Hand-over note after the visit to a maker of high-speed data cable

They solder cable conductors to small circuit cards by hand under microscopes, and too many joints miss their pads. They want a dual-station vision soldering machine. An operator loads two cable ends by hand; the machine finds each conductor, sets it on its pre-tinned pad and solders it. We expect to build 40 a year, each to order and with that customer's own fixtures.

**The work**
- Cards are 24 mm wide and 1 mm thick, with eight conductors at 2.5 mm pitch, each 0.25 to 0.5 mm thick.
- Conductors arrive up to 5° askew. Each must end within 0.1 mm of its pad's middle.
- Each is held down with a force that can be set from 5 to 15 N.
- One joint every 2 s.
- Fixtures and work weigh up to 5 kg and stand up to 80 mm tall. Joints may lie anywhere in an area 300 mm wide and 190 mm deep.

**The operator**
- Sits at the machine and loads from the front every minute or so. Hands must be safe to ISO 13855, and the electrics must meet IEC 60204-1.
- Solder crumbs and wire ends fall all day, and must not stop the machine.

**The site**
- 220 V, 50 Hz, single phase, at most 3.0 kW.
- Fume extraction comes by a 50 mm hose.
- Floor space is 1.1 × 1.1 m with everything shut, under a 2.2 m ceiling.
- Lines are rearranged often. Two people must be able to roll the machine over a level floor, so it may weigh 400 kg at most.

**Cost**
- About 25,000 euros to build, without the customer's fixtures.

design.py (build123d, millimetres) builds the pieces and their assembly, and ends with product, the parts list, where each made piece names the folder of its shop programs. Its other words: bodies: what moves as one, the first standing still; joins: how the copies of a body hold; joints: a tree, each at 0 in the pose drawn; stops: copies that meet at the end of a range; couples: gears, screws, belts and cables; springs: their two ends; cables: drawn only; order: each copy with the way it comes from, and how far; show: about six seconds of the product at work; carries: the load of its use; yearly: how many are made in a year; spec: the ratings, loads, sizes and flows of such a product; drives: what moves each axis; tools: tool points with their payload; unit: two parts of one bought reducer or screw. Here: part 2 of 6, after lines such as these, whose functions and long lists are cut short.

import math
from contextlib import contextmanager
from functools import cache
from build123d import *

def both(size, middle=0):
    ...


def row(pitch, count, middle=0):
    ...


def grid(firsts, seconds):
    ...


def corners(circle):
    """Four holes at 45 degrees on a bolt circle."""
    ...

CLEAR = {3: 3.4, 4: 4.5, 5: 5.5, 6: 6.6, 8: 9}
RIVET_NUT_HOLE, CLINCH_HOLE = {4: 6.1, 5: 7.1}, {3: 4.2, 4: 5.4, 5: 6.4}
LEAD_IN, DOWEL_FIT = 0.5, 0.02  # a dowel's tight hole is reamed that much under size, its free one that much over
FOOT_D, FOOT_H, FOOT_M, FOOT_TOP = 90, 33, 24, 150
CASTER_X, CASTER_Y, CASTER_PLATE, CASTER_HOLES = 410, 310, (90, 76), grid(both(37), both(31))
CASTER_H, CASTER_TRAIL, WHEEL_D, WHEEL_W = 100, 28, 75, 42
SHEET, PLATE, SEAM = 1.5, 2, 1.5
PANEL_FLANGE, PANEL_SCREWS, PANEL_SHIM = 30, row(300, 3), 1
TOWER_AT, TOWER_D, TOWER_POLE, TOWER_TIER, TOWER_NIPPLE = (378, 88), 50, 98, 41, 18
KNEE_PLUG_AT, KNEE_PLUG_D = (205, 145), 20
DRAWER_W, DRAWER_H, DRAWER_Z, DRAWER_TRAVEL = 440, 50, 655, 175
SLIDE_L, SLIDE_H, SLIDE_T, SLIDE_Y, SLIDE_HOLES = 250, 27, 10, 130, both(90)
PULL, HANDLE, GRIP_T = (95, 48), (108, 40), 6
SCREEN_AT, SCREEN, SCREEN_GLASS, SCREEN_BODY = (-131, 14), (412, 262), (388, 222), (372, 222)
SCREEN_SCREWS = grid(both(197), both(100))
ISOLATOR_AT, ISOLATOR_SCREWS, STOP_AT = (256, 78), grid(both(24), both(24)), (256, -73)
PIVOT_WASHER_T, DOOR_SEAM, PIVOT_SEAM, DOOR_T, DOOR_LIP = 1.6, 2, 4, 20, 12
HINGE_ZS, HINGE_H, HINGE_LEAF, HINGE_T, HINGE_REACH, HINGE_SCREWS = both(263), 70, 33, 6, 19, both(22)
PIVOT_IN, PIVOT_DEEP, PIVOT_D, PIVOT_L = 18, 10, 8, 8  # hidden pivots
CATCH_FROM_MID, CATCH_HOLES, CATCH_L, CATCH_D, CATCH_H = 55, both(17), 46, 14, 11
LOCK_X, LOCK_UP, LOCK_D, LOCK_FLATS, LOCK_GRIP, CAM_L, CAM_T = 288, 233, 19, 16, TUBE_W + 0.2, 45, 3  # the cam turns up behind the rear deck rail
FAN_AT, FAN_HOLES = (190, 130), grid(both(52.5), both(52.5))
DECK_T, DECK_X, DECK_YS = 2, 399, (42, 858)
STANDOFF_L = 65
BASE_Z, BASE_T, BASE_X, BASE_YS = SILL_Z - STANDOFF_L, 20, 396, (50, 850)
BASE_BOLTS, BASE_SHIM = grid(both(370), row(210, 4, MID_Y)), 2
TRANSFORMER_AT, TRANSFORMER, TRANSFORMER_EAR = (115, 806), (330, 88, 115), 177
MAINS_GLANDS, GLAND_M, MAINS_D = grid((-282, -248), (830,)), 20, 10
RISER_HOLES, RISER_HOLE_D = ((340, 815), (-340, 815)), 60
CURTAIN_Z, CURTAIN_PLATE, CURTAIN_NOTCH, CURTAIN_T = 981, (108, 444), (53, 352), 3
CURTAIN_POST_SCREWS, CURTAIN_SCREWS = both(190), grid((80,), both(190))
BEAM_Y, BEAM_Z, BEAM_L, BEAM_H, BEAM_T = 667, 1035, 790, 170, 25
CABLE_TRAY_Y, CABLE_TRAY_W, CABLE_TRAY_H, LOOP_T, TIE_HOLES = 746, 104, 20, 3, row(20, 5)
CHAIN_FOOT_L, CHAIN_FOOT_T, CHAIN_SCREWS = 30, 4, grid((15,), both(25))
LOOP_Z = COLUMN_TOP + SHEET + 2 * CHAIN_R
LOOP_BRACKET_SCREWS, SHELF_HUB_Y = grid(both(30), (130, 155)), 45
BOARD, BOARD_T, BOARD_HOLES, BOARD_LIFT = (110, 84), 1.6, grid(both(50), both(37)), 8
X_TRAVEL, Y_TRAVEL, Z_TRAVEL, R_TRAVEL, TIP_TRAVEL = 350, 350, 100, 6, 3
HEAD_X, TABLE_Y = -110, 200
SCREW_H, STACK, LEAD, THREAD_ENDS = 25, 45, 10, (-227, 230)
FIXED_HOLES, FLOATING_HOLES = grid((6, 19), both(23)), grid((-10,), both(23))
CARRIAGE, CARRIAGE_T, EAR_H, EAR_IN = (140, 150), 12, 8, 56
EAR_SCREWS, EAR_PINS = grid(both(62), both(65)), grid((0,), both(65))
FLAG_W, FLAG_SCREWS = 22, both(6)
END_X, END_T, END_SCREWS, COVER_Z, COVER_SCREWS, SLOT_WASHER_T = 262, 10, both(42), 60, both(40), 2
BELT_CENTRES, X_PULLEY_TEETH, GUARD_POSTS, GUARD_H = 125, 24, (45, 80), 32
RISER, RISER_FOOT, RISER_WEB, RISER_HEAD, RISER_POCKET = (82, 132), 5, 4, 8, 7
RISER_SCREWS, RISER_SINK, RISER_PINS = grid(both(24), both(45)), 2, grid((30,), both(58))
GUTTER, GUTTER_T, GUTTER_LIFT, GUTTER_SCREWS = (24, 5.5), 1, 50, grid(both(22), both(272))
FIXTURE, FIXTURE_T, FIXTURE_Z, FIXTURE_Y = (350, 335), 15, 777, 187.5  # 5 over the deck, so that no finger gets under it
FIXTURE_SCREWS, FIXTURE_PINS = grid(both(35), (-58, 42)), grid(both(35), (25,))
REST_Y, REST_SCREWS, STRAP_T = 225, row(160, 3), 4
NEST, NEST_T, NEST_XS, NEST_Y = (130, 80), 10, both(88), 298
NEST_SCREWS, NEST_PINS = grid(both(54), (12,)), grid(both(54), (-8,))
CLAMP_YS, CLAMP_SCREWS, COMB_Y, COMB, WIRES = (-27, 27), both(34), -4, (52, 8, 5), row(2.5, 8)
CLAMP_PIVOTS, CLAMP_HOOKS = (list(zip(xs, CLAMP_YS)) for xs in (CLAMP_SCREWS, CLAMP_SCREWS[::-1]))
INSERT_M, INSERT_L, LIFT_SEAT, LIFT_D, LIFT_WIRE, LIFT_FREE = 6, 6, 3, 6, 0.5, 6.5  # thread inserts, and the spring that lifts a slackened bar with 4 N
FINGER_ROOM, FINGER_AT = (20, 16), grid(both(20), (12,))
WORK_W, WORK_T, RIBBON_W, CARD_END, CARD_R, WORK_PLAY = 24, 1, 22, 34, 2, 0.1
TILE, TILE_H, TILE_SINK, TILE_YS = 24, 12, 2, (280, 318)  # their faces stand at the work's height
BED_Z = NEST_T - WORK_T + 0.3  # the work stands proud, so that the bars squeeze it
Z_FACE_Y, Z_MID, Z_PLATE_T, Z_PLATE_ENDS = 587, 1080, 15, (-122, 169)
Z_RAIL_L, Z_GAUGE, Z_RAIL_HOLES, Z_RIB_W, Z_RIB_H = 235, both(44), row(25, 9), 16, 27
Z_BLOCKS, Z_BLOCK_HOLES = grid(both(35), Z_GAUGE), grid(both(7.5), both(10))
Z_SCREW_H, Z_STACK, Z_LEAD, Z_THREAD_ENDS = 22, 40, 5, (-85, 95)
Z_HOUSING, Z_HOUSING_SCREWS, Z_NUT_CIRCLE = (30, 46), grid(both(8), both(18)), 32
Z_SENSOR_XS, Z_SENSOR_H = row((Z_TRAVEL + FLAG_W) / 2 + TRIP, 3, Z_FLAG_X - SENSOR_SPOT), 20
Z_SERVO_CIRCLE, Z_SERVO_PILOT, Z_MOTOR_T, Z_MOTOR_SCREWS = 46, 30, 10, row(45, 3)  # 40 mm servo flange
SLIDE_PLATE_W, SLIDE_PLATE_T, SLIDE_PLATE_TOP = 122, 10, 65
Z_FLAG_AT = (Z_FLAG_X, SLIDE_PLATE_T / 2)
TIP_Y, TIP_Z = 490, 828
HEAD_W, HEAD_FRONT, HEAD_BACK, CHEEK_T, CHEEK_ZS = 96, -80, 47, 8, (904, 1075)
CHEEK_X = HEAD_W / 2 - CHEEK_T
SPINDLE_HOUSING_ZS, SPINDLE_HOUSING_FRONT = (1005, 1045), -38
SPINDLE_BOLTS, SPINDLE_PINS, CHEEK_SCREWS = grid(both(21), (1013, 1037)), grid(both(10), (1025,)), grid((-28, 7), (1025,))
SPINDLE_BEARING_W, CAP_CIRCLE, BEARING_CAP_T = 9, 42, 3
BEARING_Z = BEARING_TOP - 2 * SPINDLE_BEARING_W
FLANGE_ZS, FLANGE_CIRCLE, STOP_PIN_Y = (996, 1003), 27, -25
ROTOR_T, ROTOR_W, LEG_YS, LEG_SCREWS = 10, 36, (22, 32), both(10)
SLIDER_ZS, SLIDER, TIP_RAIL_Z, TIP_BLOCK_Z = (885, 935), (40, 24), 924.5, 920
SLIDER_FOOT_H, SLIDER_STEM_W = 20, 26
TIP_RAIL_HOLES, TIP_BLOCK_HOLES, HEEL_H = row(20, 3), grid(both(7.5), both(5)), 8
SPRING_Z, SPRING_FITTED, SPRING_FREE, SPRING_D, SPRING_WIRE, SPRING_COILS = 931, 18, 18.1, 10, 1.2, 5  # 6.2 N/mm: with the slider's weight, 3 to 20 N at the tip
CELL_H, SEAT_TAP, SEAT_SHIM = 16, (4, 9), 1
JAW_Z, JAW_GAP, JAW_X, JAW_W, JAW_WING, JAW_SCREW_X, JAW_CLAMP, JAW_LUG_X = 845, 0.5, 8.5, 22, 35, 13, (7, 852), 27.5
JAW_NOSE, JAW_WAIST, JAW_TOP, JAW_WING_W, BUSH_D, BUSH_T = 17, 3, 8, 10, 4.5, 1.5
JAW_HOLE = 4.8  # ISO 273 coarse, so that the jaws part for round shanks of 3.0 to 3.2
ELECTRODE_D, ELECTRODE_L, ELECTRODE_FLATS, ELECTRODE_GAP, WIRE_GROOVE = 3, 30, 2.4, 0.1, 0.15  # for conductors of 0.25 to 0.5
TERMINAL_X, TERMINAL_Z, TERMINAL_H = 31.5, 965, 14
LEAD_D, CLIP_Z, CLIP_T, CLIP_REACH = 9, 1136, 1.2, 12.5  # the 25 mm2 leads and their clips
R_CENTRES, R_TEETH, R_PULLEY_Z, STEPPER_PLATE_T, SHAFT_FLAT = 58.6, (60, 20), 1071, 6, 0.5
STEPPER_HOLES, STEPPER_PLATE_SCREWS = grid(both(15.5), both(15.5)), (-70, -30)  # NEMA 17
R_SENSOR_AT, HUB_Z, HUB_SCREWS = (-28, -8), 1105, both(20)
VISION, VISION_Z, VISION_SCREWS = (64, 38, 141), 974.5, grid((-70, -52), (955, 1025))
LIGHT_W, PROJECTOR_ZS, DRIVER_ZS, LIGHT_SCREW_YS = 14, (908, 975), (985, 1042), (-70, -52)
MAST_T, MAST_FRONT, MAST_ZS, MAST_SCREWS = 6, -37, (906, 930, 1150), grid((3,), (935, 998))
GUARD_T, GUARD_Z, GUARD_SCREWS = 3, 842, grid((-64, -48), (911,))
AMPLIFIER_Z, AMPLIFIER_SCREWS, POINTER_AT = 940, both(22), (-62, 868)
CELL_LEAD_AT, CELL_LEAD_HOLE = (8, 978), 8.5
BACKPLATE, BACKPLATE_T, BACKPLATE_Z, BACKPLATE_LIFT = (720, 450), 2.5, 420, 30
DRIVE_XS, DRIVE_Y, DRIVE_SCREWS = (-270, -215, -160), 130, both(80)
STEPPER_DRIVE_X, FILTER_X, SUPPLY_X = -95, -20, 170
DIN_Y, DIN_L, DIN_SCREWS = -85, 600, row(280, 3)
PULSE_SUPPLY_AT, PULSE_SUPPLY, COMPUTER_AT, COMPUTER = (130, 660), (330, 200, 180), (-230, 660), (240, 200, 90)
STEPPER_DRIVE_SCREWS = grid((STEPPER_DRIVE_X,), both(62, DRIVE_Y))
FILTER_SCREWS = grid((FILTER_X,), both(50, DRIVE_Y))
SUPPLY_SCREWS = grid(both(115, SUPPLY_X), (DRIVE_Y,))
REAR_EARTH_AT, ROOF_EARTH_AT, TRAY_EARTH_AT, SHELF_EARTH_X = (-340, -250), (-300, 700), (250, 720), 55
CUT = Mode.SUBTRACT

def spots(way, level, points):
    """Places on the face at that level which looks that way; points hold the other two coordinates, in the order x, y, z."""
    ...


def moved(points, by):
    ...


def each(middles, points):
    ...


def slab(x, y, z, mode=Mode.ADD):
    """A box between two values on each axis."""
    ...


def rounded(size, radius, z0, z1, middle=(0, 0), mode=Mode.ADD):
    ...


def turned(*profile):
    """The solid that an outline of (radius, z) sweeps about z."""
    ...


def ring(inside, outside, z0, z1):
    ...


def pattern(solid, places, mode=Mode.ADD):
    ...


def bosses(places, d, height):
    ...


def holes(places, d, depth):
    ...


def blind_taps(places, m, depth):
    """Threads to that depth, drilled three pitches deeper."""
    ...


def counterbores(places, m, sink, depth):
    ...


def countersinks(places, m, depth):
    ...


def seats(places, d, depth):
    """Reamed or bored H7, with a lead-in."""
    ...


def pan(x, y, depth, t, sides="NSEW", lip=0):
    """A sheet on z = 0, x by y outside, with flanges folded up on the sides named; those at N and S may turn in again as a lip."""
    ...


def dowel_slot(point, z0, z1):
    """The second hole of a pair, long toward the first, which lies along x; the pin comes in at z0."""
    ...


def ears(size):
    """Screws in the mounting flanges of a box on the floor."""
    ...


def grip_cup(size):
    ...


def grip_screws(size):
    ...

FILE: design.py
def make_belt_guard():
    with BuildPart() as guard:
        pan((-28, BELT_CENTRES + 28), both(24.5), GUARD_H, SHEET)
        holes(spots("-z", 0, grid(GUARD_POSTS, (0,))), CLEAR[4], SHEET)
    return guard.part


COVER_HOLES = grid(both(END_X + END_T / 2), COVER_SCREWS)


def make_x_cover():
    with BuildPart() as cover:
        with BuildSketch():
            RectangleRounded(2 * (END_X + END_T), 2 * (EAR_IN - 4), 2)
        extrude(amount=PLATE)
        holes(spots("+z", PLATE, COVER_HOLES), CLEAR[4], PLATE)
    return cover.part


# ---------------------------------------------------------------- table and nests

RISER_H = FIXTURE_Z - FIXTURE_T + RISER_POCKET - BASE_Z - STACK - CARRIAGE_T
FIXTURE_SINK = 5


def make_table_riser():  # an I section, whose web runs in the deck's slot
    (width, length), top = RISER, lambda points: spots("+z", RISER_H, points)
    with BuildPart() as riser:
        slab(both(width / 2), both(length / 2), (0, RISER_H))
        for side in (-1, 1):
            slab((side * RISER_WEB / 2, side * width), both(length), (RISER_FOOT, RISER_H - RISER_HEAD), CUT)
        holes(top(RISER_SCREWS), CLEAR[5], RISER_H)
        holes(top(RISER_SCREWS), 11, RISER_H - RISER_FOOT + RISER_SINK)  # the button heads pass down through the head
        seats(spots("-z", 0, RISER_PINS), 6 + DOWEL_FIT, RISER_FOOT)
        holes(top(FIXTURE_SCREWS), 5, RISER_HEAD)
        seats(top(FIXTURE_PINS), 6 - DOWEL_FIT, RISER_HEAD)
    return riser.part


def make_fixture_plate():
    """Its origin lies over the carriage's middle."""
    top = lambda points: spots("+z", FIXTURE_T, points)
    nests = grid(NEST_XS, (NEST_Y - TABLE_Y,))
    with BuildPart() as plate:
        with BuildSketch():
            with Locations((0, FIXTURE_Y - TABLE_Y)):
                RectangleRounded(*FIXTURE, 2)
        extrude(amount=FIXTURE_T)
        rounded((RISER[0] + 6, RISER[1] + 6), 6.5, 0, RISER_POCKET, mode=CUT)
        counterbores(top(FIXTURE_SCREWS), 5, FIXTURE_SINK, FIXTURE_T)
        seats(spots("-z", RISER_POCKET, FIXTURE_PINS[:1]), 6 + DOWEL_FIT, FIXTURE_T - RISER_POCKET)
        dowel_slot(FIXTURE_PINS[1], RISER_POCKET, FIXTURE_T)
        seats(top(each(nests, NEST_PINS)), 6 - DOWEL_FIT, FIXTURE_T)
        blind_taps(top(each(nests, NEST_SCREWS) + grid(REST_SCREWS, (REST_Y - TABLE_Y,))), 4, 9)
        holes(top([(0, y - TABLE_Y) for y in TILE_YS]), TILE + 0.2, TILE_SINK)
    return plate.part


def make_cable_rest():
    with BuildPart() as rest:
        with BuildSketch():
            RectangleRounded(FIXTURE[0], 12, 2)
        extrude(amount=STRAP_T)
        countersinks(spots("+z", STRAP_T, grid(REST_SCREWS, (0,))), 4, STRAP_T)
    return rest.part


COMB_SCREWS = grid(both(COMB[0] / 2 - 6), (0,))


def make_nest():
    top = lambda points: spots("+z", NEST_T, points)
    with BuildPart() as nest:
        with BuildSketch():
            RectangleRounded(*NEST, 4)
            with Locations(*FINGER_AT):  # finger room, under both edges of the card
                RectangleRounded(*FINGER_ROOM, 4, mode=CUT)
        extrude(amount=NEST_T)
        with BuildSketch(Plane.XY.offset(NEST_T)):  # the bed is the anvil; its walls and the comb place ribbon and card
            with Locations((0, COMB_Y)):
                Rectangle(RIBBON_W + 2 * WORK_PLAY, NEST[1], align=(Align.CENTER, Align.MAX))
            with Locations((0, (COMB_Y + CARD_END + WORK_PLAY) / 2)):
                RectangleRounded(WORK_W + 2 * WORK_PLAY, CARD_END + WORK_PLAY - COMB_Y, CARD_R + WORK_PLAY)
        extrude(amount=BED_Z - NEST_T, mode=CUT)
        with BuildSketch(Plane.XY.offset(NEST_T)):
            with Locations((0, COMB_Y)):
                RectangleRounded(COMB[0] + 0.2, COMB[1] + 0.2, 2.5)
        extrude(amount=1 - COMB[2], mode=CUT)
        counterbores(top(NEST_SCREWS), 4, 4.5, NEST_T)
        seats(spots("-z", 0, NEST_PINS[:1]), 6 + DOWEL_FIT, NEST_T)
        dowel_slot(NEST_PINS[1], 0, NEST_T)
        holes(top(CLAMP_PIVOTS + CLAMP_HOOKS), INSERT_M, NEST_T)
        holes(top(CLAMP_PIVOTS), LIFT_D + 0.6, LIFT_SEAT)
        holes(top(moved(COMB_SCREWS, (0, COMB_Y))), 3, NEST_T)
    return nest.part


def make_wire_comb():
    with BuildPart() as comb:
        with BuildSketch():
            RectangleRounded(COMB[0], COMB[1], 2.5)
        extrude(amount=COMB[2])
        for x in WIRES:
            slab(both(0.8, x), both(COMB[1]), (COMB[2] - 2, COMB[2]), CUT)  # the conductor has 0.5 to each side to be pushed onto its pad
        countersinks(spots("+z", COMB[2], COMB_SCREWS), 3, COMB[2])
    return comb.part


def make_clamp_bar():
    """It swings about one thumb screw and hooks under the other."""
    with BuildPart() as bar:
        with BuildSketch():
            SlotCenterToCenter(2 * CLAMP_SCREWS[1] + 4, 14)
            with Locations((CLAMP_SCREWS[0], 0)):
                Circle(CLEAR[4] / 2, mode=CUT)
            with Locations((CLAMP_SCREWS[1], 5)):
                SlotCenterToCenter(10, CLEAR[4], rotation=90, mode=CUT)
        extrude(amount=STRAP_T)
    return bar.part


# ---------------------------------------------------------------- Z axis

Z_ON_CARRIAGE = lambda points: [(BEAM_Z - Z_MID + y, x) for x, y in points]


def make_z_back_plate():
    top = lambda points: spots("+z", 0, points)
    with BuildPart() as plate:
        slab(Z_PLATE_ENDS, both(CARRIAGE[0] / 2), (-Z_PLATE_T, 0))
        for y in Z_GAUGE:  # ribs for the size 12 rails, each with a shoulder
            slab(both(Z_RAIL_L / 2), both(Z_RIB_W / 2, y), (0, Z_RIB_H))
            slab(both(Z_RAIL_L / 2), (y + math.copysign(6, y), y + math.copysign(Z_RIB_W / 2, y)), (Z_RIB_H, Z_RIB_H + 2))
        blind_taps(spots("+z", Z_RIB_H, grid(Z_RAIL_HOLES, Z_GAUGE)), 3, 8)
        holes(top(moved(FIXED_HOLES, (Z_THREAD_ENDS[1], 0)) + moved(FLOATING_HOLES, (Z_THREAD_ENDS[0], 0))), 6, Z_PLATE_T)
        counterbores(top(Z_ON_CARRIAGE(EAR_SCREWS)), 5, 5.5, Z_PLATE_T)
        seats(spots("-z", -Z_PLATE_T, Z_ON_CARRIAGE(EAR_PINS)), 6 + DOWEL_FIT, Z_PLATE_T)
        holes(top([(x, y) for y, x in LOOP_BRACKET_SCREWS]), 4, Z_PLATE_T)
        blind_taps(spots("+x", Z_PLATE_ENDS[1], grid(Z_MOTOR_SCREWS, (-Z_PLATE_T / 2,))), 5, 12)
        blind_taps(spots("+y", Z_GAUGE[1] + Z_RIB_W / 2, grid(Z_SENSOR_XS, (Z_SENSOR_H,))), 3, 8)
    return plate.part


def make_z_motor_plate():
    """It lies on the back plate's end; y runs forward from that plate's face."""
    with BuildPart() as plate:
        with BuildSketch():
            with Locations((0, (Z_SCREW_H + 24 - Z_PLATE_T) / 2)):
                RectangleRounded(110, Z_SCREW_H + 24 + Z_PLATE_T, 3)
        extrude(amount=Z_MOTOR_T)
        seats(spots("+z", Z_MOTOR_T, [(0, Z_SCREW_H)]), Z_SERVO_PILOT, Z_MOTOR_T)
        holes(spots("+z", Z_MOTOR_T, moved(corners(Z_SERVO_CIRCLE), (0, Z_SCREW_H))), 4, Z_MOTOR_T)
        counterbores(spots("+z", Z_MOTOR_T, grid(Z_MOTOR_SCREWS, (-Z_PLATE_T / 2,))), 5, 4, Z_MOTOR_T)
    return plate.part


def make_z_nut_housing():
    length, width = Z_HOUSING
    with BuildPart() as housing:
        slab(both(length / 2), both(width / 2), (2 * Z_SCREW_H - Z_STACK, Z_STACK))
        seats(spots("+x", length / 2, [(0, Z_SCREW_H)]), 24, length)
        blind_taps(spots("+x", length / 2, moved(corners(Z_NUT_CIRCLE), (0, Z_SCREW_H))), 4, 12)
        blind_taps(spots("+z", Z_STACK, Z_HOUSING_SCREWS), 4, 9)
    return housing.part


ON_SLIDE = lambda points: [(z - Z_MID, -x) for x, z in points]
TERMINALS = grid(both(TERMINAL_X), (TERMINAL_Z,))
CLIP_SCREWS = grid(both(TERMINAL_X - CLIP_REACH), (CLIP_Z,))


def make_z_slide_plate():
    top = lambda points: spots("+z", SLIDE_PLATE_T, points)
    with BuildPart() as plate:
        slab((CHEEK_ZS[0] - Z_MID, SLIDE_PLATE_TOP), both(SLIDE_PLATE_W / 2), (0, SLIDE_PLATE_T))
        counterbores(top(each(Z_BLOCKS, Z_BLOCK_HOLES)), 3, 5, SLIDE_PLATE_T)
        counterbores(top(Z_HOUSING_SCREWS), 4, 5, SLIDE_PLATE_T)
        holes(top(ON_SLIDE(SPINDLE_BOLTS + TERMINALS)), 5, SLIDE_PLATE_T)
        holes(top(ON_SLIDE(grid(HUB_SCREWS, (HUB_Z,)))), 3, SLIDE_PLATE_T)
        holes(top(ON_SLIDE(CLIP_SCREWS)), 4, SLIDE_PLATE_T)
        seats(top(ON_SLIDE(SPINDLE_PINS)), 6 - DOWEL_FIT, SLIDE_PLATE_T)
        blind_taps(spots("+y", SLIDE_PLATE_W / 2, moved(grid(FLAG_SCREWS, (0,)), Z_FLAG_AT)), 3, 8)
        blind_taps(spots("-y", -SLIDE_PLATE_W / 2, [(AMPLIFIER_Z + z - Z_MID, SLIDE_PLATE_T / 2) for z in AMPLIFIER_SCREWS]), 3, 8)
    return plate.part


def make_z_flag():
    with BuildPart() as flag:
        with BuildSketch():
            with Locations((0, -13)):
                RectangleRounded(FLAG_W, 36, 2)
        extrude(amount=PLATE)
        holes(spots("+z", PLATE, grid(FLAG_SCREWS, (0,))), CLEAR[3], PLATE)
    return flag.part


LOOP_FOOT_Z = Z_MID + LOOP_BRACKET_SCREWS[0][1] - 12
SHELF_CHAIN_Y = CABLE_TRAY_Y - Z_FACE_Y - Z_PLATE_T
LOOP_REACH = SHELF_CHAIN_Y + CABLE_TRAY_W / 2
SHELF_CHAIN_SCREWS = [(CARRIAGE[0] / 2 - x, SHELF_CHAIN_Y + y) for x, y in CHAIN_SCREWS]


def make_loop_bracket():
    """Its shelf, z = 0 on top, takes the moving end of the drag chain."""
    with BuildPart() as bracket:
        pan(both(CARRIAGE[0] / 2), (0, LOOP_REACH), LOOP_Z - LOOP_FOOT_Z, LOOP_T, "S")
        holes(spots("-y", 0, [(x, LOOP_Z - Z_MID - z) for x, z in LOOP_BRACKET_SCREWS]), CLEAR[4], LOOP_T)
        holes(spots("-z", 0, SHELF_CHAIN_SCREWS), CLINCH_HOLE[5], LOOP_T)
        holes(spots("-z", 0, [(-SHELF_EARTH_X, SHELF_CHAIN_Y)]), 4, LOOP_T)
        holes(spots("-z", 0, grid(HUB_SCREWS, (SHELF_HUB_Y,))), 3, LOOP_T)
    return bracket.part


# ---------------------------------------------------------------- head


def make_spindle_housing():
    low, high = SPINDLE_HOUSING_ZS
    height, up = high - low, lambda points: moved(points, (0, -low))
    with BuildPart() as housing:
        with BuildSketch():
            with Locations((0, (SPINDLE_HOUSING_FRONT + HEAD_BACK) / 2)):
                Rectangle(2 * CHEEK_X, HEAD_BACK - SPINDLE_HOUSING_FRONT)
            with Locations(*grid(both(CHEEK_X), (28,))):  # cable ways
                RectangleRounded(27, 26, 5.5, mode=CUT)
            Circle(13.5, mode=CUT)
        extrude(amount=height)
        seats(spots("+z", height, [(0, 0)]), 32, high - BEARING_Z)  # two 7002 bearings
        blind_taps(spots("+z", height, corners(CAP_CIRCLE)), 3, 8)
        counterbores(spots("-y", SPINDLE_HOUSING_FRONT, up(SPINDLE_BOLTS)), 5, 14, HEAD_BACK - SPINDLE_HOUSING_FRONT)
        seats(spots("+y", HEAD_BACK, up(SPINDLE_PINS)), 6 + DOWEL_FIT, 10)
        for way, level in (("+x", CHEEK_X), ("-x", -CHEEK_X)):
            blind_taps(spots(way, level, up(CHEEK_SCREWS)), 5, 11)
        seats(spots("-z", 0, [(0, STOP_PIN_Y)]), 4 - DOWEL_FIT, 10)
        blind_taps(spots("-z", 0, [R_SENSOR_AT]), 3, 7.5)
    return housing.part


def make_bearing_cap():
    with BuildPart() as cap:
        with BuildSketch():
            RectangleRounded(42, 42, 5)
            Circle(13.5, mode=CUT)
        extrude(amount=BEARING_CAP_T)
        countersinks(spots("+z", BEARING_CAP_T, corners(CAP_CIRCLE)), 3, BEARING_CAP_T)
    return cap.part


FLANGE_T, SHOULDER_H = FLANGE_ZS[1] - FLANGE_ZS[0], BEARING_Z - FLANGE_ZS[0]
SPINDLE_THREAD, SPINDLE_TOP = (SHOULDER_H + 18.5, SHOULDER_H + 27), R_PULLEY_Z - FLANGE_ZS[0]  # M15 x 1
SPINDLE_PROFILE = ((0, -2), (5.49, -2), (5.99, -1.5), (5.99, 0), (18, 0), (18, FLANGE_T), (9, FLANGE_T), (9, SHOULDER_H), (7.5, SHOULDER_H), (7.5, SPINDLE_THREAD[0] - 2),
                   (6.7, SPINDLE_THREAD[0] - 2), (6.7, SPINDLE_THREAD[0]), (7.5, SPINDLE_THREAD[0]), (7.5, SPINDLE_THREAD[1] - 0.8), (6.7, SPINDLE_THREAD[1]),
                   (3.99, SPINDLE_THREAD[1]), (3.99, SPINDLE_TOP - LEAD_IN), (3.49, SPINDLE_TOP), (0, SPINDLE_TOP))
SPINDLE_FLAT_Y, SPINDLE_FLAT_L = SHAFT_FLAT - 4, 8  # for the pulley's set screw


def make_spindle():
    with BuildPart() as spindle:
        add(turned(*SPINDLE_PROFILE))
        slab(both(4), (SPINDLE_FLAT_Y - 1, SPINDLE_FLAT_Y), (SPINDLE_TOP - SPINDLE_FLAT_L, SPINDLE_TOP), CUT)
        countersinks(spots("+z", FLANGE_T, corners(FLANGE_CIRCLE)), 3, FLANGE_T)
    return spindle.part


def make_rotor_plate():  # its fork meets the stop pin at 8 degrees, its wing is the home flag
    half, fork, nose = ROTOR_W / 2, 2 - STOP_PIN_Y * math.tan(math.radians(8)), STOP_PIN_Y - 5
    top = lambda points: spots("+z", ROTOR_T, points)
    with BuildPart() as plate:
        with BuildSketch() as outline:
            Polygon((half, LEG_YS[1]), (-half, LEG_YS[1]), (-half, -18), (-34, -18), (-34, nose), (-fork, nose), (-fork, -19), (fork, -19), (fork, nose), (half, nose), align=None)
            fillet([v for v in outline.vertices() if -20 < v.Y < 0 and v.X > -20], 3.5)
        extrude(amount=ROTOR_T)
        seats(top([(0, 0)]), 12, 2.5)
        holes(top([(0, 0)]), 4, ROTOR_T)
        holes(top(corners(FLANGE_CIRCLE)), 3, ROTOR_T)
        counterbores(top(grid(LEG_SCREWS, (sum(LEG_YS) / 2,))), 4, 4.5, ROTOR_T)
    return plate.part


def make_rotor_leg():
    """z = 0 is the top of its foot, the slider's lower stop; two ledges are the upper one, and keep a crash off the load cell."""
    height = FLANGE_ZS[0] - ROTOR_T - SLIDER_ZS[0]
    with BuildPart() as leg:
        slab(both(ROTOR_W / 2), LEG_YS, (-6, height))
        slab(both(ROTOR_W / 2), (SLIDER[1] / 2 + 1, LEG_YS[0]), (-6, 0))
        for side in (-1, 1):
            slab((side * 6, side * ROTOR_W / 2), (SLIDER[1] / 2 + 1, LEG_YS[0]), (HEEL_H + TIP_TRAVEL, HEEL_H + TIP_TRAVEL + 8))
        holes(spots("-y", LEG_YS[0], [(0, TIP_RAIL_Z - SLIDER_ZS[0] + z) for z in TIP_RAIL_HOLES]), 3, LEG_YS[1] - LEG_YS[0])
        blind_taps(spots("+z", height, grid(LEG_SCREWS, (sum(LEG_YS) / 2,))), 4, 10)
    return leg.part


def make_insulating_slider():
    (width, depth), height = SLIDER, SLIDER_ZS[1] - SLIDER_ZS[0]
    with BuildPart() as slider:
        with BuildSketch(Plane.XZ) as front:
            Rectangle(width, SLIDER_FOOT_H, align=(Align.CENTER, Align.MIN))
            Rectangle(SLIDER_STEM_W, height, align=(Align.CENTER, Align.MIN))
            fillet([v for v in front.vertices() if abs(v.Y - SLIDER_FOOT_H) < 0.01 and abs(v.X) < width / 2 - 1], 5.5)
        extrude(amount=depth / 2, both=True)
        slab(both(width / 2), (depth / 2, LEG_YS[0] - 1), (0, HEEL_H))  # heel; wider than the leg, it keeps the lugs off it
        counterbores(spots("-y", -depth / 2, moved(TIP_BLOCK_HOLES, (0, TIP_BLOCK_Z - SLIDER_ZS[0]))), 3, 10.5, depth)
        holes(spots("+z", height, [(0, 0)]), SPRING_D + 0.8, SLIDER_ZS[1] - SPRING_Z)
        blind_taps(spots("-z", 0, grid(both(JAW_SCREW_X), (0,))), 4, 13)
    return slider.part


SEAT_TOP = FLANGE_ZS[0] - ROTOR_T - CELL_H - SEAT_SHIM - SPRING_Z - SPRING_FITTED
SEAT_PIN = SPRING_FITTED - TIP_TRAVEL - 2
SEAT_PROFILE = ((0, -SEAT_PIN), (3, -SEAT_PIN), (3.5, LEAD_IN - SEAT_PIN), (3.5, 0), (6, 0), (6, SEAT_TOP - LEAD_IN), (5.5, SEAT_TOP), (0, SEAT_TOP))


def make_spring_seat():  # its pin guides the spring
    with BuildPart() as seat:
        add(turned(*SEAT_PROFILE))
        blind_taps(spots("+z", SEAT_TOP, [(0, 0)]), *SEAT_TAP)
    return seat.part


def make_tip_spring():
    with BuildPart() as spring:
        add(ring(SPRING_D - 2 * SPRING_WIRE, SPRING_D, 0, SPRING_FITTED))
    return spring.part


def make_electrode_jaw():
    """Its waist lets the nose open and shut under the cross screws; the pocket takes one flat of the 3.0 x 30 electrode, and its end is the depth stop."""
    height, (clamp_y, clamp_z), waist, seat = SLIDER_ZS[0] - JAW_Z, JAW_CLAMP, JAW_GAP + JAW_WAIST, TIP_Z + ELECTRODE_L - JAW_Z
    with BuildPart() as jaw:
        with BuildSketch(Plane.XZ) as side:
            Polygon((JAW_GAP, 0), (JAW_X, 0), (JAW_X, JAW_NOSE), (waist, JAW_NOSE), (waist, height - JAW_TOP), (JAW_WING, height - JAW_TOP), (JAW_WING, height), (JAW_GAP, height), align=None)
            fillet([v for v in side.vertices() if abs(v.X - waist) < 0.01], 3.5)
        extrude(amount=JAW_WING_W / 2, both=True)
        slab((JAW_GAP, JAW_X), both(JAW_W / 2), (0, JAW_NOSE))
        with BuildSketch(Plane.YZ):
            with Locations((0, seat - ELECTRODE_D / 2)):
                Rectangle(ELECTRODE_D - 0.1, 2 * seat, align=(Align.CENTER, Align.MAX))
                SlotOverall(8, ELECTRODE_D)  # the cutter runs out sideways, and leaves the stop straight
        extrude(amount=ELECTRODE_FLATS / 2, mode=CUT)
        holes(spots("+x", JAW_X, [(-clamp_y, clamp_z - JAW_Z)]), BUSH_D, JAW_X)
        holes(spots("+x", JAW_X, [(clamp_y, clamp_z - JAW_Z)]), 3, JAW_X)
        holes(spots("+z", height, [(JAW_SCREW_X, 0)]), JAW_HOLE, JAW_TOP)
        holes(spots("+z", height, [(JAW_LUG_X, 0)]), 5, JAW_TOP)
    return jaw.part


def cheek(side):
    """x is the head's y, y runs up from the cheek's lower edge, z = 0 is its left face."""
    height, up = CHEEK_ZS[1] - CHEEK_ZS[0], lambda points: moved(points, (0, -CHEEK_ZS[0]))
    outer = lambda points: spots("+z", CHEEK_T, up(points)) if side > 0 else spots("-z", 0, up(points))
    with BuildPart() as plate:
        slab((HEAD_FRONT, HEAD_BACK), (0, height), (0, CHEEK_T))
        counterbores(outer(CHEEK_SCREWS), 5, 5, CHEEK_T)
        holes(outer(GUARD_SCREWS), 3, CHEEK_T)
        blind_taps(spots("+y", height, grid(STEPPER_PLATE_SCREWS, (CHEEK_T / 2,))), 4, 11)
        if side > 0:
            holes(outer(VISION_SCREWS), CLEAR[4], CHEEK_T)
            holes(outer(MAST_SCREWS), 5, CHEEK_T)
            holes(outer([CELL_LEAD_AT]), CELL_LEAD_HOLE, CHEEK_T)
        else:
            holes(outer(grid(LIGHT_SCREW_YS, (sum(PROJECTOR_ZS) / 2, sum(DRIVER_ZS) / 2))), CLEAR[4], CHEEK_T)
    return plate.part


def make_right_cheek():
    return cheek(1)


def make_left_cheek():
    return cheek(-1)


def make_stepper_plate():
    top = lambda points: spots("+z", STEPPER_PLATE_T, points)
    with BuildPart() as plate:
        with BuildSketch():
            with Locations((0, -52)):
                RectangleRounded(HEAD_W, 60, 3)
            with Locations(*grid(both(CHEEK_X + CHEEK_T / 2), STEPPER_PLATE_SCREWS)):  # slots to tension the belt
                SlotOverall(7.5, CLEAR[4], rotation=90, mode=CUT)
        extrude(amount=STEPPER_PLATE_T)
        seats(top([(0, -R_CENTRES)]), 22, STEPPER_PLATE_T)
        holes(top(moved(STEPPER_HOLES, (0, -R_CENTRES))), CLEAR[3], STEPPER_PLATE_T)
    return plate.part


def make_cable_mast():
    """x is the head's y, y runs up from the mast's lowest corner."""
    low, toe, top = MAST_ZS
    up = lambda points: spots("+z", MAST_T, moved(points, (0, -low)))
    with BuildPart() as mast:
        with BuildSketch() as outline:
            Polygon((MAST_FRONT, toe - low), (HEAD_BACK - 1, 0), (HEAD_BACK - 1, top - low), (MAST_FRONT, top - low), align=None)
            fillet(outline.vertices(), 2)
        extrude(amount=MAST_T)
        holes(up(MAST_SCREWS), CLEAR[5], MAST_T)
        holes(up([CELL_LEAD_AT]), CELL_LEAD_HOLE, MAST_T)
        holes(up(grid(row(16, 5, 4), (top - 14,))), 6.5, MAST_T)  # for cable ties
    return mast.part


def make_tip_guard():
    """z = 0 is its front; y runs up from its lower edge."""
    height, reach, ear = CHEEK_ZS[0] - GUARD_Z, HEAD_BACK - HEAD_FRONT + GUARD_T, 14
    with BuildPart() as guard:
        pan(both(HEAD_W / 2 + GUARD_T), (0, height), reach + GUARD_T, GUARD_T, "EW")
        for way, side in (("+x", 1), ("-x", -1)):
            slab((side * HEAD_W / 2, side * (HEAD_W / 2 + GUARD_T)), (height, height + ear), (4 * GUARD_T, MAST_FRONT - HEAD_FRONT + 2 * GUARD_T - 2))
            holes(spots(way, side * (HEAD_W / 2 + GUARD_T), [(z - GUARD_Z, y - HEAD_FRONT + 2 * GUARD_T) for y, z in GUARD_SCREWS]), CLEAR[3], GUARD_T)
            holes(spots(way, side * (HEAD_W / 2 + GUARD_T), [(JAW_CLAMP[1] - GUARD_Z, side * JAW_CLAMP[0] - HEAD_FRONT + 2 * GUARD_T)]), 6.5, GUARD_T)  # for the key that frees the electrode
        holes(spots("+x", HEAD_W / 2 + GUARD_T, [(POINTER_AT[1] - GUARD_Z, POINTER_AT[0] - HEAD_FRONT + 2 * GUARD_T)]), CLEAR[3], GUARD_T)
    return guard.part


# ---------------------------------------------------------------- bought: fasteners

CAP_HEAD = {3: 5.5, 4: 7, 5: 8.5, 6: 10, 8: 13}  # ISO 4762
BUTTON_HEAD = {3: (5.7, 1.65), 4: (7.6, 2.2), 5: (9.5, 2.75), 6: (10.5, 3.3)}  # ISO 7380
ORIGIN = [Location()]


def hexagon(flats, z0, z1, mode=Mode.ADD):
    with BuildSketch(Plane.XY.offset(z0)) as section:
        RegularPolygon(flats / 2, 6, major_radius=False)
    extrude(section.sketch, amount=z1 - z0, mode=mode)


def socket_screw(m, length, head, key, top):
    """head is the outline from the shank outward and up to the top face."""
    with BuildPart() as screw:
        add(turned((0, -length), (0.38 * m, -length), (m / 2, 0.12 * m - length), *head, (0, top)))
        hexagon(key, top - 0.42 * m, top, CUT)
    return screw.part


def make_cap_screw(m, length):
    r = CAP_HEAD[m] / 2
    return socket_screw(m, length, ((m / 2, 0), (r, 0), (r, 0.9 * m), (0.9 * r, m)), {3: 2.5, 4: 3, 5: 4, 6: 5, 8: 6}[m], m)


def make_button_screw(m, length):
    r, h = BUTTON_HEAD[m][0] / 2, BUTTON_HEAD[m][1]
    return socket_screw(m, length, ((m / 2, 0), (r, 0), (r, 0.15 * h), (0.9 * r, 0.4 * h), (0.7 * r, 0.75 * h), (0.4 * r, h)), {3: 2, 4: 2.5, 5: 3, 6: 4}[m], h)


def make_countersunk_screw(m, length):
    return socket_screw(m, length, ((m / 2, -0.62 * m), (1.12 * m, 0)), {3: 2, 4: 2.5, 5: 3}[m], 0)


def make_set_screw(m, length):
    return socket_screw(m, length, ((m / 2, 0),), m / 2, 0)


def make_dowel_pin(d, length):
    return turned((0, 0), (0.4 * d, 0), (d / 2, 0.1 * d), (d / 2, length - 0.1 * d), (0.4 * d, length), (0, length))


def nut(m, flats, height, collar=None):
    with BuildPart() as body:
        hexagon(flats, 0, height)
        if collar:
            bosses(ORIGIN, collar, 0.8)
        holes(spots("+z", height, [(0, 0)]), m, height)
    return body.part


def make_foot_nut():
    return nut(FOOT_M, 36, 12)


def make_flange_nut():
    return nut(4, 7, 4.6, collar=10)


def make_start_button_nut():
    return nut(16, 19, 4)


def make_tower_nut():
    return nut(TOWER_NIPPLE, 23, 6)


def make_inlet_nut():
    return nut(20, 25, 5)


def make_gland_nut():
    return nut(GLAND_M, 24, 4)


def make_cam_lock_nut():
    return nut(LOCK_D, 22, 3)


def make_panel_nut():
    return nut(22, 27, 5)


def make_clinch_nut(m):
    shank, (d, height) = CLINCH_HOLE[m] / 2, {3: (6.3, 1.5), 4: (7.9, 2), 5: (8.7, 2)}[m]
    return turned((m / 2, -0.9), (shank, -0.9), (shank, 0), (d / 2, 0), (d / 2, height), (m / 2, height))


RIVET_NUT_NECK = 4


def make_rivet_nut(m):  # as set, without the collar that folds behind the wall
    r, neck, end = RIVET_NUT_HOLE[m] / 2, m / 2 + 0.3, -RIVET_NUT_NECK - m - 0.5
    return turned((neck, 0), (r + 1, 0), (r, -1), (r, end + 0.4), (r - 0.4, end), (m / 2, end), (m / 2, -RIVET_NUT_NECK), (neck, -RIVET_NUT_NECK))


def make_panel_shim():
    return ring(6, 12, 0, PANEL_SHIM)


def make_base_shim():
    return ring(8.4, 24, 0, BASE_SHIM)


def make_seat_shim():
    return ring(4, 8, 0, SEAT_SHIM)


def make_slot_washer():
    return ring(5.3, 15, 0, SLOT_WASHER_T)

def weld_stud(m, length):
    return turned((0, 0), (m / 2 + 0.75, 0), (m / 2 + 0.75, 1), (m / 2, 1), (m / 2, length), (0, length))


def make_window_stud():
    return weld_stud(4, 12)


def make_earth_stud():
    return weld_stud(4, 12)


def make_earth_lug():
    with BuildPart() as body:
        add(ring(4.3, 9, 0, 1))
        slab((3, 8), both(2.5), (0, 1))
        bosses(spots("+x", 7, [(0, 2.5)]), 5, 11)
    return body.part


def make_backplate_stud():
    return weld_stud(6, 12)


def standoff(m, flats, length):
    with BuildPart() as post:
        hexagon(flats, 0, length)
        add(ring(0, m, -8, 0))
        holes(spots("+z", length, [(0, 0)]), m, 12)
    return post.part


def make_deck_standoff():
    return standoff(5, 8, STANDOFF_L)


def make_guard_standoff():
    return standoff(4, 7, GUARD_H)


def make_gutter_standoff():
    return standoff(4, 7, GUTTER_LIFT)


def make_backplate_standoff():
    with BuildPart() as post:
        add(nut(6, 10, BACKPLATE_LIFT))
        holes(spots("-z", 0, [(0, 0)]), 7.8, 2)
    return post.part


def make_board_standoff():
    return ring(3, 4.2, 0, BOARD_LIFT)


def make_pivot_bush():
    return ring(5.3, PIVOT_D, 0, PIVOT_L)


def make_pivot_washer():
    return ring(8.4, 16, 0, PIVOT_WASHER_T)


def make_thumb_screw():  # DIN 653, low enough for the tip's guard to pass over it
    with BuildPart() as screw:
        add(turned((0, -12), (2, -12), (2, 0), (7.5, 0), (8, 0.5), (8, 3), (7.5, 3.5), (0, 3.5)))
        with PolarLocations(8.2, 12):
            Cylinder(0.8, 14, mode=CUT)
    return screw.part


def make_thread_insert():
    return ring(4, INSERT_M, -INSERT_L, 0)


def make_lift_spring():
    return ring(LIFT_D - 2 * LIFT_WIRE, LIFT_D, 0, BED_Z + WORK_T - NEST_T + LIFT_SEAT)


def make_insulating_bush():
    shank, end = BUSH_D / 2 - 0.05, 1 - JAW_X
    return turned((1.55, end), (shank, end), (shank, 0), (3.5, 0), (3.5, BUSH_T), (1.55, BUSH_T))


KEYS, KEY_L = {14: (5, 3), 10: (3, 1.8)}, 16  # DIN 6885 A, by shaft: its width and height, and how deep it lies in the shaft


def key(shaft, mode=Mode.ADD, place=Location()):
    """In a shaft along z, on its +x side, about z = 0."""
    width, depth = KEYS[shaft]
    with BuildSketch(Plane(place * Plane.YZ.offset(shaft / 2 - depth).location)) as outline:
        SlotOverall(KEY_L, width, rotation=90)
    extrude(outline.sketch, amount=width, mode=mode)


def make_key(shaft):
    with BuildPart() as body:
        key(shaft)
    return body.part


# ---------------------------------------------------------------- bought: cabinet fittings


def make_foot_pad():
    r = FOOT_D / 2
    return turned((0, 0), (r - 2, 0), (r, 2), (r, 11), (r - 4, 15), (19, FOOT_H - 4), (17, FOOT_H), (0, FOOT_H))


def make_foot_stem():
    with BuildPart() as stem:
        add(turned((0, FOOT_H), (FOOT_M / 2, FOOT_H), (FOOT_M / 2, FOOT_TOP - 2), (FOOT_M / 2 - 2, FOOT_TOP), (0, FOOT_TOP)))
        for side in (-1, 1):  # flats for a 21 spanner
            slab((side * 10.5, side * FOOT_M), both(FOOT_M), (FOOT_H + 2, FOOT_H + 14), CUT)
    return stem.part


AXLE = [(CASTER_TRAIL, WHEEL_D / 2 - CASTER_H)]


def make_caster_plate():
    """z = 0 is its top; the wheel trails toward +x."""
    with BuildPart() as plate:
        rounded(CASTER_PLATE, 6, -3, 0)
        holes(spots("+z", 0, CASTER_HOLES), CLEAR[6], 3)
        add(turned((0, -3), (29, -3), (31, -6), (31, -10), (26, -12), (6, -12), (6, -16), (0, -16)))
    return plate.part


def make_caster_fork():
    (x, z), cheek_y = AXLE[0], WHEEL_W / 2 + 4
    with BuildPart() as fork:
        add(turned((6.05, -12.05), (26, -12.05), (26, -14), (29, -16), (6.05, -16)))
        with BuildSketch(Plane.XZ) as side:
            Polygon((-28, -16), (-28, -21), (x - 6, z - 16), (x + 14, z - 8), (x + 6, -16), align=None)
            fillet([v for v in side.vertices() if v.Y < z], 8)
        extrude(amount=cheek_y, both=True)
        slab(both(60), both(cheek_y - 3), (-CASTER_H, -19), CUT)
        holes(spots("+z", -12, [(0, 0)]), 12.1, 7)
        bosses(spots("+y", -cheek_y - 4, AXLE), 12, 2 * cheek_y + 8)
        bosses(spots("-y", -cheek_y - 4, AXLE), 5, 6)  # grease nipple
    return fork.part


def make_caster_wheel():
    r, w = WHEEL_D / 2, WHEEL_W / 2
    with BuildPart() as wheel:
        pattern(turned((6.04, -w), (r - 4, -w), (r, 4 - w), (r, w - 4), (r - 4, w), (6.04, w)), spots("+y", 0, AXLE))
    return wheel.part


def hinge_leaf(side, knuckles):
    """z = 0 lies on the cabinet; the pin runs along y."""
    with BuildPart() as leaf:
        rounded((HINGE_LEAF - 7, HINGE_H), 3, 0, HINGE_T, (side * (HINGE_LEAF + 7) / 2, 0))
        for y0, y1 in knuckles:
            slab((0, side * 11), (y0, y1), (0.3, HINGE_T))
            bosses(spots("+y", y0, [(0, HINGE_T)]), 2 * HINGE_T - 0.6, y1 - y0)
        countersinks(spots("+z", HINGE_T, grid((side * HINGE_REACH,), HINGE_SCREWS)), 5, HINGE_T)
        pattern(ring(0, 5 if side < 0 else 5.1, -HINGE_H / 2, HINGE_H / 2), spots("+y", 0, [(0, HINGE_T)]), Mode.ADD if side < 0 else CUT)
    return leaf.part


def make_hinge_frame_leaf():
    return hinge_leaf(-1, ((-HINGE_H / 2, -15), (15, HINGE_H / 2)))


def make_hinge_door_leaf():
    return hinge_leaf(1, (both(14.9),))


def grip_taps(size):
    return spots("+z", 0, grid(grip_screws(size), (0,))), 4, 5.2


def grip(size):
    """A flush pull; z = 0 lies on the panel, z points inward."""
    cup = grip_cup(size)
    with BuildPart() as pull:
        rounded(size, 3, -GRIP_T, 0)
        rounded((cup[0] - 0.4, cup[1] - 0.4), 2, 0, 12)
        rounded((cup[0] - 5, cup[1] - 5), 3, -GRIP_T, 10, mode=CUT)
        holes(*grip_taps(size))
    return pull.part


def make_door_handle():
    with BuildPart() as handle:
        add(grip(HANDLE))
        bosses(spots("+z", 12, [(0, 0)]), 18, 24)
    return handle.part


def make_drawer_pull():
    return grip(PULL)


def make_door_catch():
    with BuildPart() as catch:
        slab(both(CATCH_L / 2), both(CATCH_D / 2), (0, CATCH_H))
        countersinks(spots("+z", CATCH_H, grid(CATCH_HOLES, (0,))), 4, CATCH_H)
    return catch.part


LOCK_END, LOCK_SQUARE = LOCK_GRIP - 1, 8
LOCK_TAP = (spots("+z", LOCK_GRIP + CAM_T - 0.2, [(0, 0)]), 5, 10)


def make_lock_case():
    """z = 0 lies on the door, z points inward."""
    r = LOCK_D / 2
    with BuildPart() as case:
        add(turned((6.05, -4), (10, -4), (11.5, -2.5), (11.5, 0), (r, 0), (r, LOCK_END), (6.05, LOCK_END), (6.05, -0.95), (7.55, -0.95), (7.55, -3.05), (6.05, -3.05)))
        for side in (-1, 1):
            slab(both(r), (side * LOCK_FLATS / 2, side * r), (0, LOCK_END), CUT)
        sector((6, 7.4), LOCK_END - 3, LOCK_END, -10, 110, CUT)  # a quarter turn for the plug's lug
    return case.part


def make_lock_plug():
    with BuildPart() as plug:
        add(turned((0, -4), (6, -4), (6, -3), (7.5, -3), (7.5, -1), (6, -1), (6, LOCK_GRIP), (0, LOCK_GRIP)))
        sector((5, 7.2), LOCK_END - 2.8, LOCK_END, -10, 20)
        slab(both(LOCK_SQUARE / 2), both(LOCK_SQUARE / 2), (LOCK_GRIP, LOCK_GRIP + CAM_T - 0.2))
        slab(both(3.5), both(1), (-4, 14), CUT)  # keyway
        holes(*LOCK_TAP)
    return plug.part


def make_lock_cam():
    with BuildPart() as cam:
        with BuildSketch():
            with Locations(((CAM_L - 9) / 2, 0)):
                RectangleRounded(CAM_L + 9, 18, 6)
            Rectangle(LOCK_SQUARE + 0.1, LOCK_SQUARE + 0.1, mode=CUT)
        extrude(amount=CAM_T)
    return cam.part


def make_door_bumper():
    with BuildPart() as bumper:
        rounded((12, 105), 2, 0, 3)
        for y in row(40, 3):
            rounded((12, 25), 2, 3, 6, (0, y))
    return bumper.part


def make_knee_plug():
    r = KNEE_PLUG_D / 2
    return turned((0, -4), (r - 1, -4), (r + 1.5, -SHEET), (r, -SHEET), (r, 0), (14, 0), (13, 2), (8, 4), (0, 4.5))


def make_lead_grommet():
    r, length = CELL_LEAD_HOLE / 2, MAST_T + CHEEK_T
    return turned((2.5, 1.5), (r + 2, 1.5), (r + 2, 0), (r, 0), (r, -length), (r + 1, -length), (r - 0.5, -length - 1.5), (2.5, -length - 1.5))


def make_deck_grommet():
    r = RISER_HOLE_D / 2
    return turned((r - 4, -2), (r + 3, -2), (r + 3, 0), (r, 0), (r, DECK_T), (r + 3, DECK_T), (r + 3, DECK_T + 2), (r - 4, DECK_T + 2))


SLIDE_TAPS = (spots("-z", 0, grid(SLIDE_HOLES, (0,))), 4, 4.2), (spots("+z", SLIDE_T, grid(SLIDE_HOLES, (0,))), 4, 5.7)
SLIDE_LUG = (SLIDE_L / 2 - 30, SLIDE_L / 2 - 22)


def make_slide_outer_rail():
    with BuildPart() as rail:
        slab(both(SLIDE_L / 2), both(SLIDE_H / 2), (0, SLIDE_T - 1))
        slab(both(SLIDE_L / 2), both(11.5), (4.2, 7.5), CUT)
        slab(both(SLIDE_L / 2), both(9.5), (7.5, SLIDE_T), CUT)
        slab(SLIDE_LUG, (4.5, 7.5), (4.2, 8))
        holes(*SLIDE_TAPS[0])
    return rail.part


def make_slide_inner_rail():
    with BuildPart() as rail:
        slab(both(SLIDE_L / 2), both(11.4), (4.3, 7.4))
        slab(both(SLIDE_L / 2), both(9.4), (7.4, SLIDE_T))
        slab((SLIDE_LUG[0] - DRAWER_TRAVEL, SLIDE_LUG[1]), (4.3, 7.7), (4.3, 8.3), CUT)
        holes(*SLIDE_TAPS[1])
    return rail.part


def make_keyboard():
    with BuildPart() as keyboard:
        rounded((360, 130), 6, 0, 14)
        pattern(Solid.make_box(336, 17, 5), [Pos(-168, y - 8.5, 14) for y in row(19, 6)])
    return keyboard.part


FAN_TAPS = (spots("-z", 0, FAN_HOLES), 4, 25)


def make_fan():
    with BuildPart() as fan:
        rounded((120, 120), 6, 0, 25)
        add(ring(44, 116, 0, 25), mode=CUT)
        with Locations((0, 0, 12)), PolarLocations(40, 7), Locations(Rot(35, 0, 0)):
            Box(38, 22, 1.5)
        holes(*FAN_TAPS)
    return fan.part


def make_fan_filter():
    with BuildPart() as grille:
        rounded((124, 124), 6, 0, 8)
        with GridLocations(1, 10, 1, 9):
            Box(92, 6, 20, mode=CUT)
        holes(spots("+z", 8, FAN_HOLES), CLEAR[4], 8)
    return grille.part


# ---------------------------------------------------------------- bought: controls; z = 0 lies on the panel, z points out

SCREEN_T, SCREEN_DEEP, DEVICE_DEEP, ISOLATOR_T, ISOLATOR_DEEP = 8, 45, 45, 12, 70
SCREEN_TAPS = (spots("-z", 0, SCREEN_SCREWS), 4, 6)
ISOLATOR_TAPS = (spots("+z", -SHEET, ISOLATOR_SCREWS), 4, 12)
ISOLATOR_BACK, SHROUD_BACK, SHROUD_WALL, SHROUD_SCREWS, SHROUD_GLANDS = -SHEET - ISOLATOR_DEEP, -SHEET - ISOLATOR_DEEP - 30, 4, grid((0,), both(22)), grid(both(16), (0,))
SHROUD_TAPS = (spots("-z", ISOLATOR_BACK, SHROUD_SCREWS), 4, 10)
DEVICE_SHANK = ((0, -DEVICE_DEEP), (10, -DEVICE_DEEP), (10, -14), (11, -14), (11, 0))


def make_screen_case():
    with BuildPart() as case:
        rounded(SCREEN, 3, 0, SCREEN_T)
        chamfer(case.edges().group_by(Axis.Z)[-1], 1.5)
        rounded(SCREEN_BODY, 4, -SCREEN_DEEP, 0)
        slab(both(SCREEN_GLASS[0] / 2), both(SCREEN_GLASS[1] / 2), (SCREEN_T - 3, SCREEN_T), CUT)
        holes(*SCREEN_TAPS)
    return case.part


def make_screen_glass():
    with BuildPart() as glass:
        slab(both(SCREEN_GLASS[0] / 2 - 1.5), both(SCREEN_GLASS[1] / 2 - 1.5), (SCREEN_T - 3, SCREEN_T - 1))
    return glass.part


def make_push_button():
    return turned(*DEVICE_SHANK, (15, 0), (15, 8), (13.5, 10), (11.5, 10), (11.5, 12), (0, 12.5))


def make_data_port():
    with BuildPart() as port:
        add(turned(*DEVICE_SHANK, (0, 0)))
        rounded((26, 28), 3, 0, 4)
        slab(both(6.3), both(2.6), (-8, 4), CUT)  # USB A
    return port.part


def make_emergency_stop():
    return turned(*DEVICE_SHANK, (17, 0), (17, 16), (14, 16), (14, 21), (23, 23), (23, 35), (20, 39), (15, 40), (14, 39), (0, 40))


def make_stop_collar():
    return turned((11.2, 0), (40, 0), (40, 1), (39, 2), (11.2, 2))


def sector(radii, z0, z1, start, sweep, mode=Mode.ADD):
    with BuildSketch(Plane.XZ.rotated((0, 0, start))) as section:
        Polygon((radii[0], z0), (radii[1], z0), (radii[1], z1), (radii[0], z1), align=None)
    revolve(section.sketch, Axis.Z, sweep, mode=mode)


def make_isolator_plate():
    with BuildPart() as plate:
        rounded((68, 68), 6, 0, ISOLATOR_T)
        chamfer(plate.edges().group_by(Axis.Z)[-1], 1.5)
        counterbores(spots("+z", ISOLATOR_T, ISOLATOR_SCREWS), 4, 4, ISOLATOR_T)
        add(turned((0, 0), (8.2, 0), (8.2, 4), (5.05, 4), (5.05, ISOLATOR_T), (0, ISOLATOR_T)), mode=CUT)
        sector((14, 21), ISOLATOR_T - 4, ISOLATOR_T, -10, 110, CUT)  # a quarter turn for the knob's lug
    return plate.part


def make_isolator_knob():
    with BuildPart() as knob:
        add(turned((0, -20), (3, -20), (3, 0), (8, 0), (8, 3.95), (5, 3.95), (5, ISOLATOR_T), (25, ISOLATOR_T), (24, ISOLATOR_T + 9), (0, ISOLATOR_T + 9)))
        sector((14.5, 20.5), ISOLATOR_T - 3.5, ISOLATOR_T, 80, 20)
        rounded((54, 13), 4, ISOLATOR_T + 3, ISOLATOR_T + 24)
    return knob.part


def make_isolator_switch():
    with BuildPart() as switch:
        rounded((58, 58), 3, ISOLATOR_BACK, -SHEET)
        add(ring(0, 6.2, -21, -SHEET), mode=CUT)  # the knob's round shaft turns the contacts in here
        holes(*ISOLATOR_TAPS)
        holes(*SHROUD_TAPS)
    return switch.part


def make_isolator_shroud():  # it shuts in the terminals, which stay live with the switch off
    with BuildPart() as shroud:
        rounded((68, 68), 5, SHROUD_BACK, -SHEET)
        rounded((63, 63), 2.5, SHROUD_BACK + SHROUD_WALL, -SHEET, mode=CUT)
        bosses(spots("+z", SHROUD_BACK, SHROUD_SCREWS), 12, ISOLATOR_BACK - SHROUD_BACK)
        counterbores(spots("-z", SHROUD_BACK, SHROUD_SCREWS), 4, ISOLATOR_BACK - SHROUD_BACK - SHROUD_WALL, ISOLATOR_BACK - SHROUD_BACK)
        holes(spots("-z", SHROUD_BACK, SHROUD_GLANDS), GLAND_M, SHROUD_WALL)
    return shroud.part


def make_cable_gland():
    with BuildPart() as gland:
        add(turned((0, -8), (GLAND_M / 2, -8), (GLAND_M / 2, 5), (11.5, 5), (11.5, 16), (8, 22), (0, 22)))
        hexagon(24, 0, 5)
        holes(spots("+z", 22, [(0, 0)]), MAINS_D, 30)
    return gland.part


def make_tower_pole():
    r = TOWER_NIPPLE / 2
    return turned((5, -14), (r, -14), (r, 0), (25, 0), (25, 4), (21, 5), (21, 20), (18, 23), (r, 23), (r, TOWER_POLE), (5, TOWER_POLE))


def make_tower_tier():
    r = TOWER_D / 2
    return turned((0, 0), (r - 1, 0), (r, 1), (r, TOWER_TIER - 1), (r - 1, TOWER_TIER), (0, TOWER_TIER))


def make_start_button():
    return turned((0, -30), (7, -30), (7, -12), (8, -12), (8, 0), (9, 0), (9, 22), (7.5, 22), (7.5, 27), (6.5, 28), (0, 28))


CURTAIN_TAPS = (spots("+z", 0, CURTAIN_SCREWS), 4, 9)
CURTAIN_EDGE, CURTAIN_L, CURTAIN_BACK = 2 + CURTAIN_PLATE[0], 440, 9.5


def make_curtain_body():
    with BuildPart() as body:
        slab((CURTAIN_EDGE - CURTAIN_NOTCH[0] + 1, CURTAIN_EDGE + 25), both(CURTAIN_L / 2), (-CURTAIN_BACK, 0))
        slab((CURTAIN_EDGE - CURTAIN_NOTCH[0] + 1, CURTAIN_EDGE), both(CURTAIN_NOTCH[1] / 2 - 2), (0, 5))
        for x in (70, 92):
            slab(both(2, x), both(CURTAIN_NOTCH[1] / 2), (2, 5), CUT)
        holes(*CURTAIN_TAPS)
    return body.part


def make_curtain_lens():
    with BuildPart() as lens:
        slab((CURTAIN_EDGE + 1, CURTAIN_EDGE + 25), both(CURTAIN_L / 2), (0, 8))
    return lens.part


# ---------------------------------------------------------------- bought: electrics

EAR_T = 3
DRIVE, STEPPER_DRIVE, FILTER, SUPPLY = (45, 146, 150), (34, 110, 76), (50, 86, 40), (215, 115, 50)
DIN_DEVICES = {"Breaker": (-270, 36, 82, 70), "Safety relay": (-110, 22.5, 99, 114), "Controller": (10, 150, 90, 85), "Safety controller": (111, 45, 99, 114),
               "Terminal row": (200, 124, 52, 46)}  # x, width, height, depth
CONTACTOR_XS, CONTACTOR = (-215, -165), (45, 77, 86)


def eared(size, screws, m=4):
    """A case on z = 0, on a foot that reaches out to its screws."""
    reach = [max(s / 2, max(abs(p[k]) for p in screws) + 6) for k, s in enumerate(size[:2])]
    rounded((2 * reach[0], 2 * reach[1]), 2, 0, EAR_T)
    rounded(size[:2], 2, EAR_T, size[2])
    holes(spots("+z", EAR_T, screws), CLEAR[m], EAR_T)


def vents(size, count):
    with Locations((0, 0, size[2])), GridLocations(size[0] / (count + 1), 1, count, 1):
        Box(3, size[1] * 0.6, 2, mode=CUT)


def case(size, screws, slots):
    with BuildPart() as box:
        eared(size, screws)
        vents(size, slots)
    return box.part


def make_servo_drive():
    return case(DRIVE, grid((0,), DRIVE_SCREWS), 3)


def make_stepper_drive():
    return case(STEPPER_DRIVE, moved(STEPPER_DRIVE_SCREWS, (-STEPPER_DRIVE_X, -DRIVE_Y)), 2)


def make_mains_filter():
    return case(FILTER, moved(FILTER_SCREWS, (-FILTER_X, -DRIVE_Y)), 1)


def make_power_supply():
    return case(SUPPLY, moved(SUPPLY_SCREWS, (-SUPPLY_X, -DRIVE_Y)), 12)


def make_pulse_supply():
    return case(PULSE_SUPPLY, ears(PULSE_SUPPLY), 10)


def make_computer():
    return case(COMPUTER, ears(COMPUTER), 14)


def make_pulse_transformer():
    with BuildPart() as box:
        eared(TRANSFORMER, grid(both(TRANSFORMER_EAR), both(28)), 5)
    return box.part


def make_device_rail():  # EN 60715, 35 x 7.5
    with BuildPart() as rail:
        slab(both(DIN_L / 2), both(13.5), (0, 7.5))
        slab(both(DIN_L / 2), both(17.5), (6.5, 7.5))
        slab(both(DIN_L / 2), both(12.5), (1, 7.5), CUT)
        holes(spots("+z", 1, grid(DIN_SCREWS, (0,))), CLEAR[4], 1)
    return rail.part


def rail_device(width, height, depth):
    with BuildPart() as device:
        slab(both(width / 2), both(height / 2), (3, 0.7 * depth))
        slab(both(width / 2), both(22.5), (0.7 * depth, depth))
        slab(both(width / 2), both(17.5), (3, 7.5), CUT)
        for side in (-1, 1):  # the catches behind the rail's edges, on sprung arms
            slab(both(width / 2), (side * 16.9, side * 17.5), (5.5, 6.5))
            slab(both(width / 2), (side * 19, side * 20), (3, 18), CUT)
            slab(both(width / 2), (side * 16.5, side * 17.5), (7.5, 18), CUT)
    return device.part


def make_breaker():
    return rail_device(*DIN_DEVICES["Breaker"][1:])


def make_safety_relay():
    return rail_device(*DIN_DEVICES["Safety relay"][1:])


def make_safety_controller():
    return rail_device(*DIN_DEVICES["Safety controller"][1:])


def make_controller():
    return rail_device(*DIN_DEVICES["Controller"][1:])


def make_terminal_row():
    return rail_device(*DIN_DEVICES["Terminal row"][1:])


def make_contactor():
    return rail_device(*CONTACTOR)
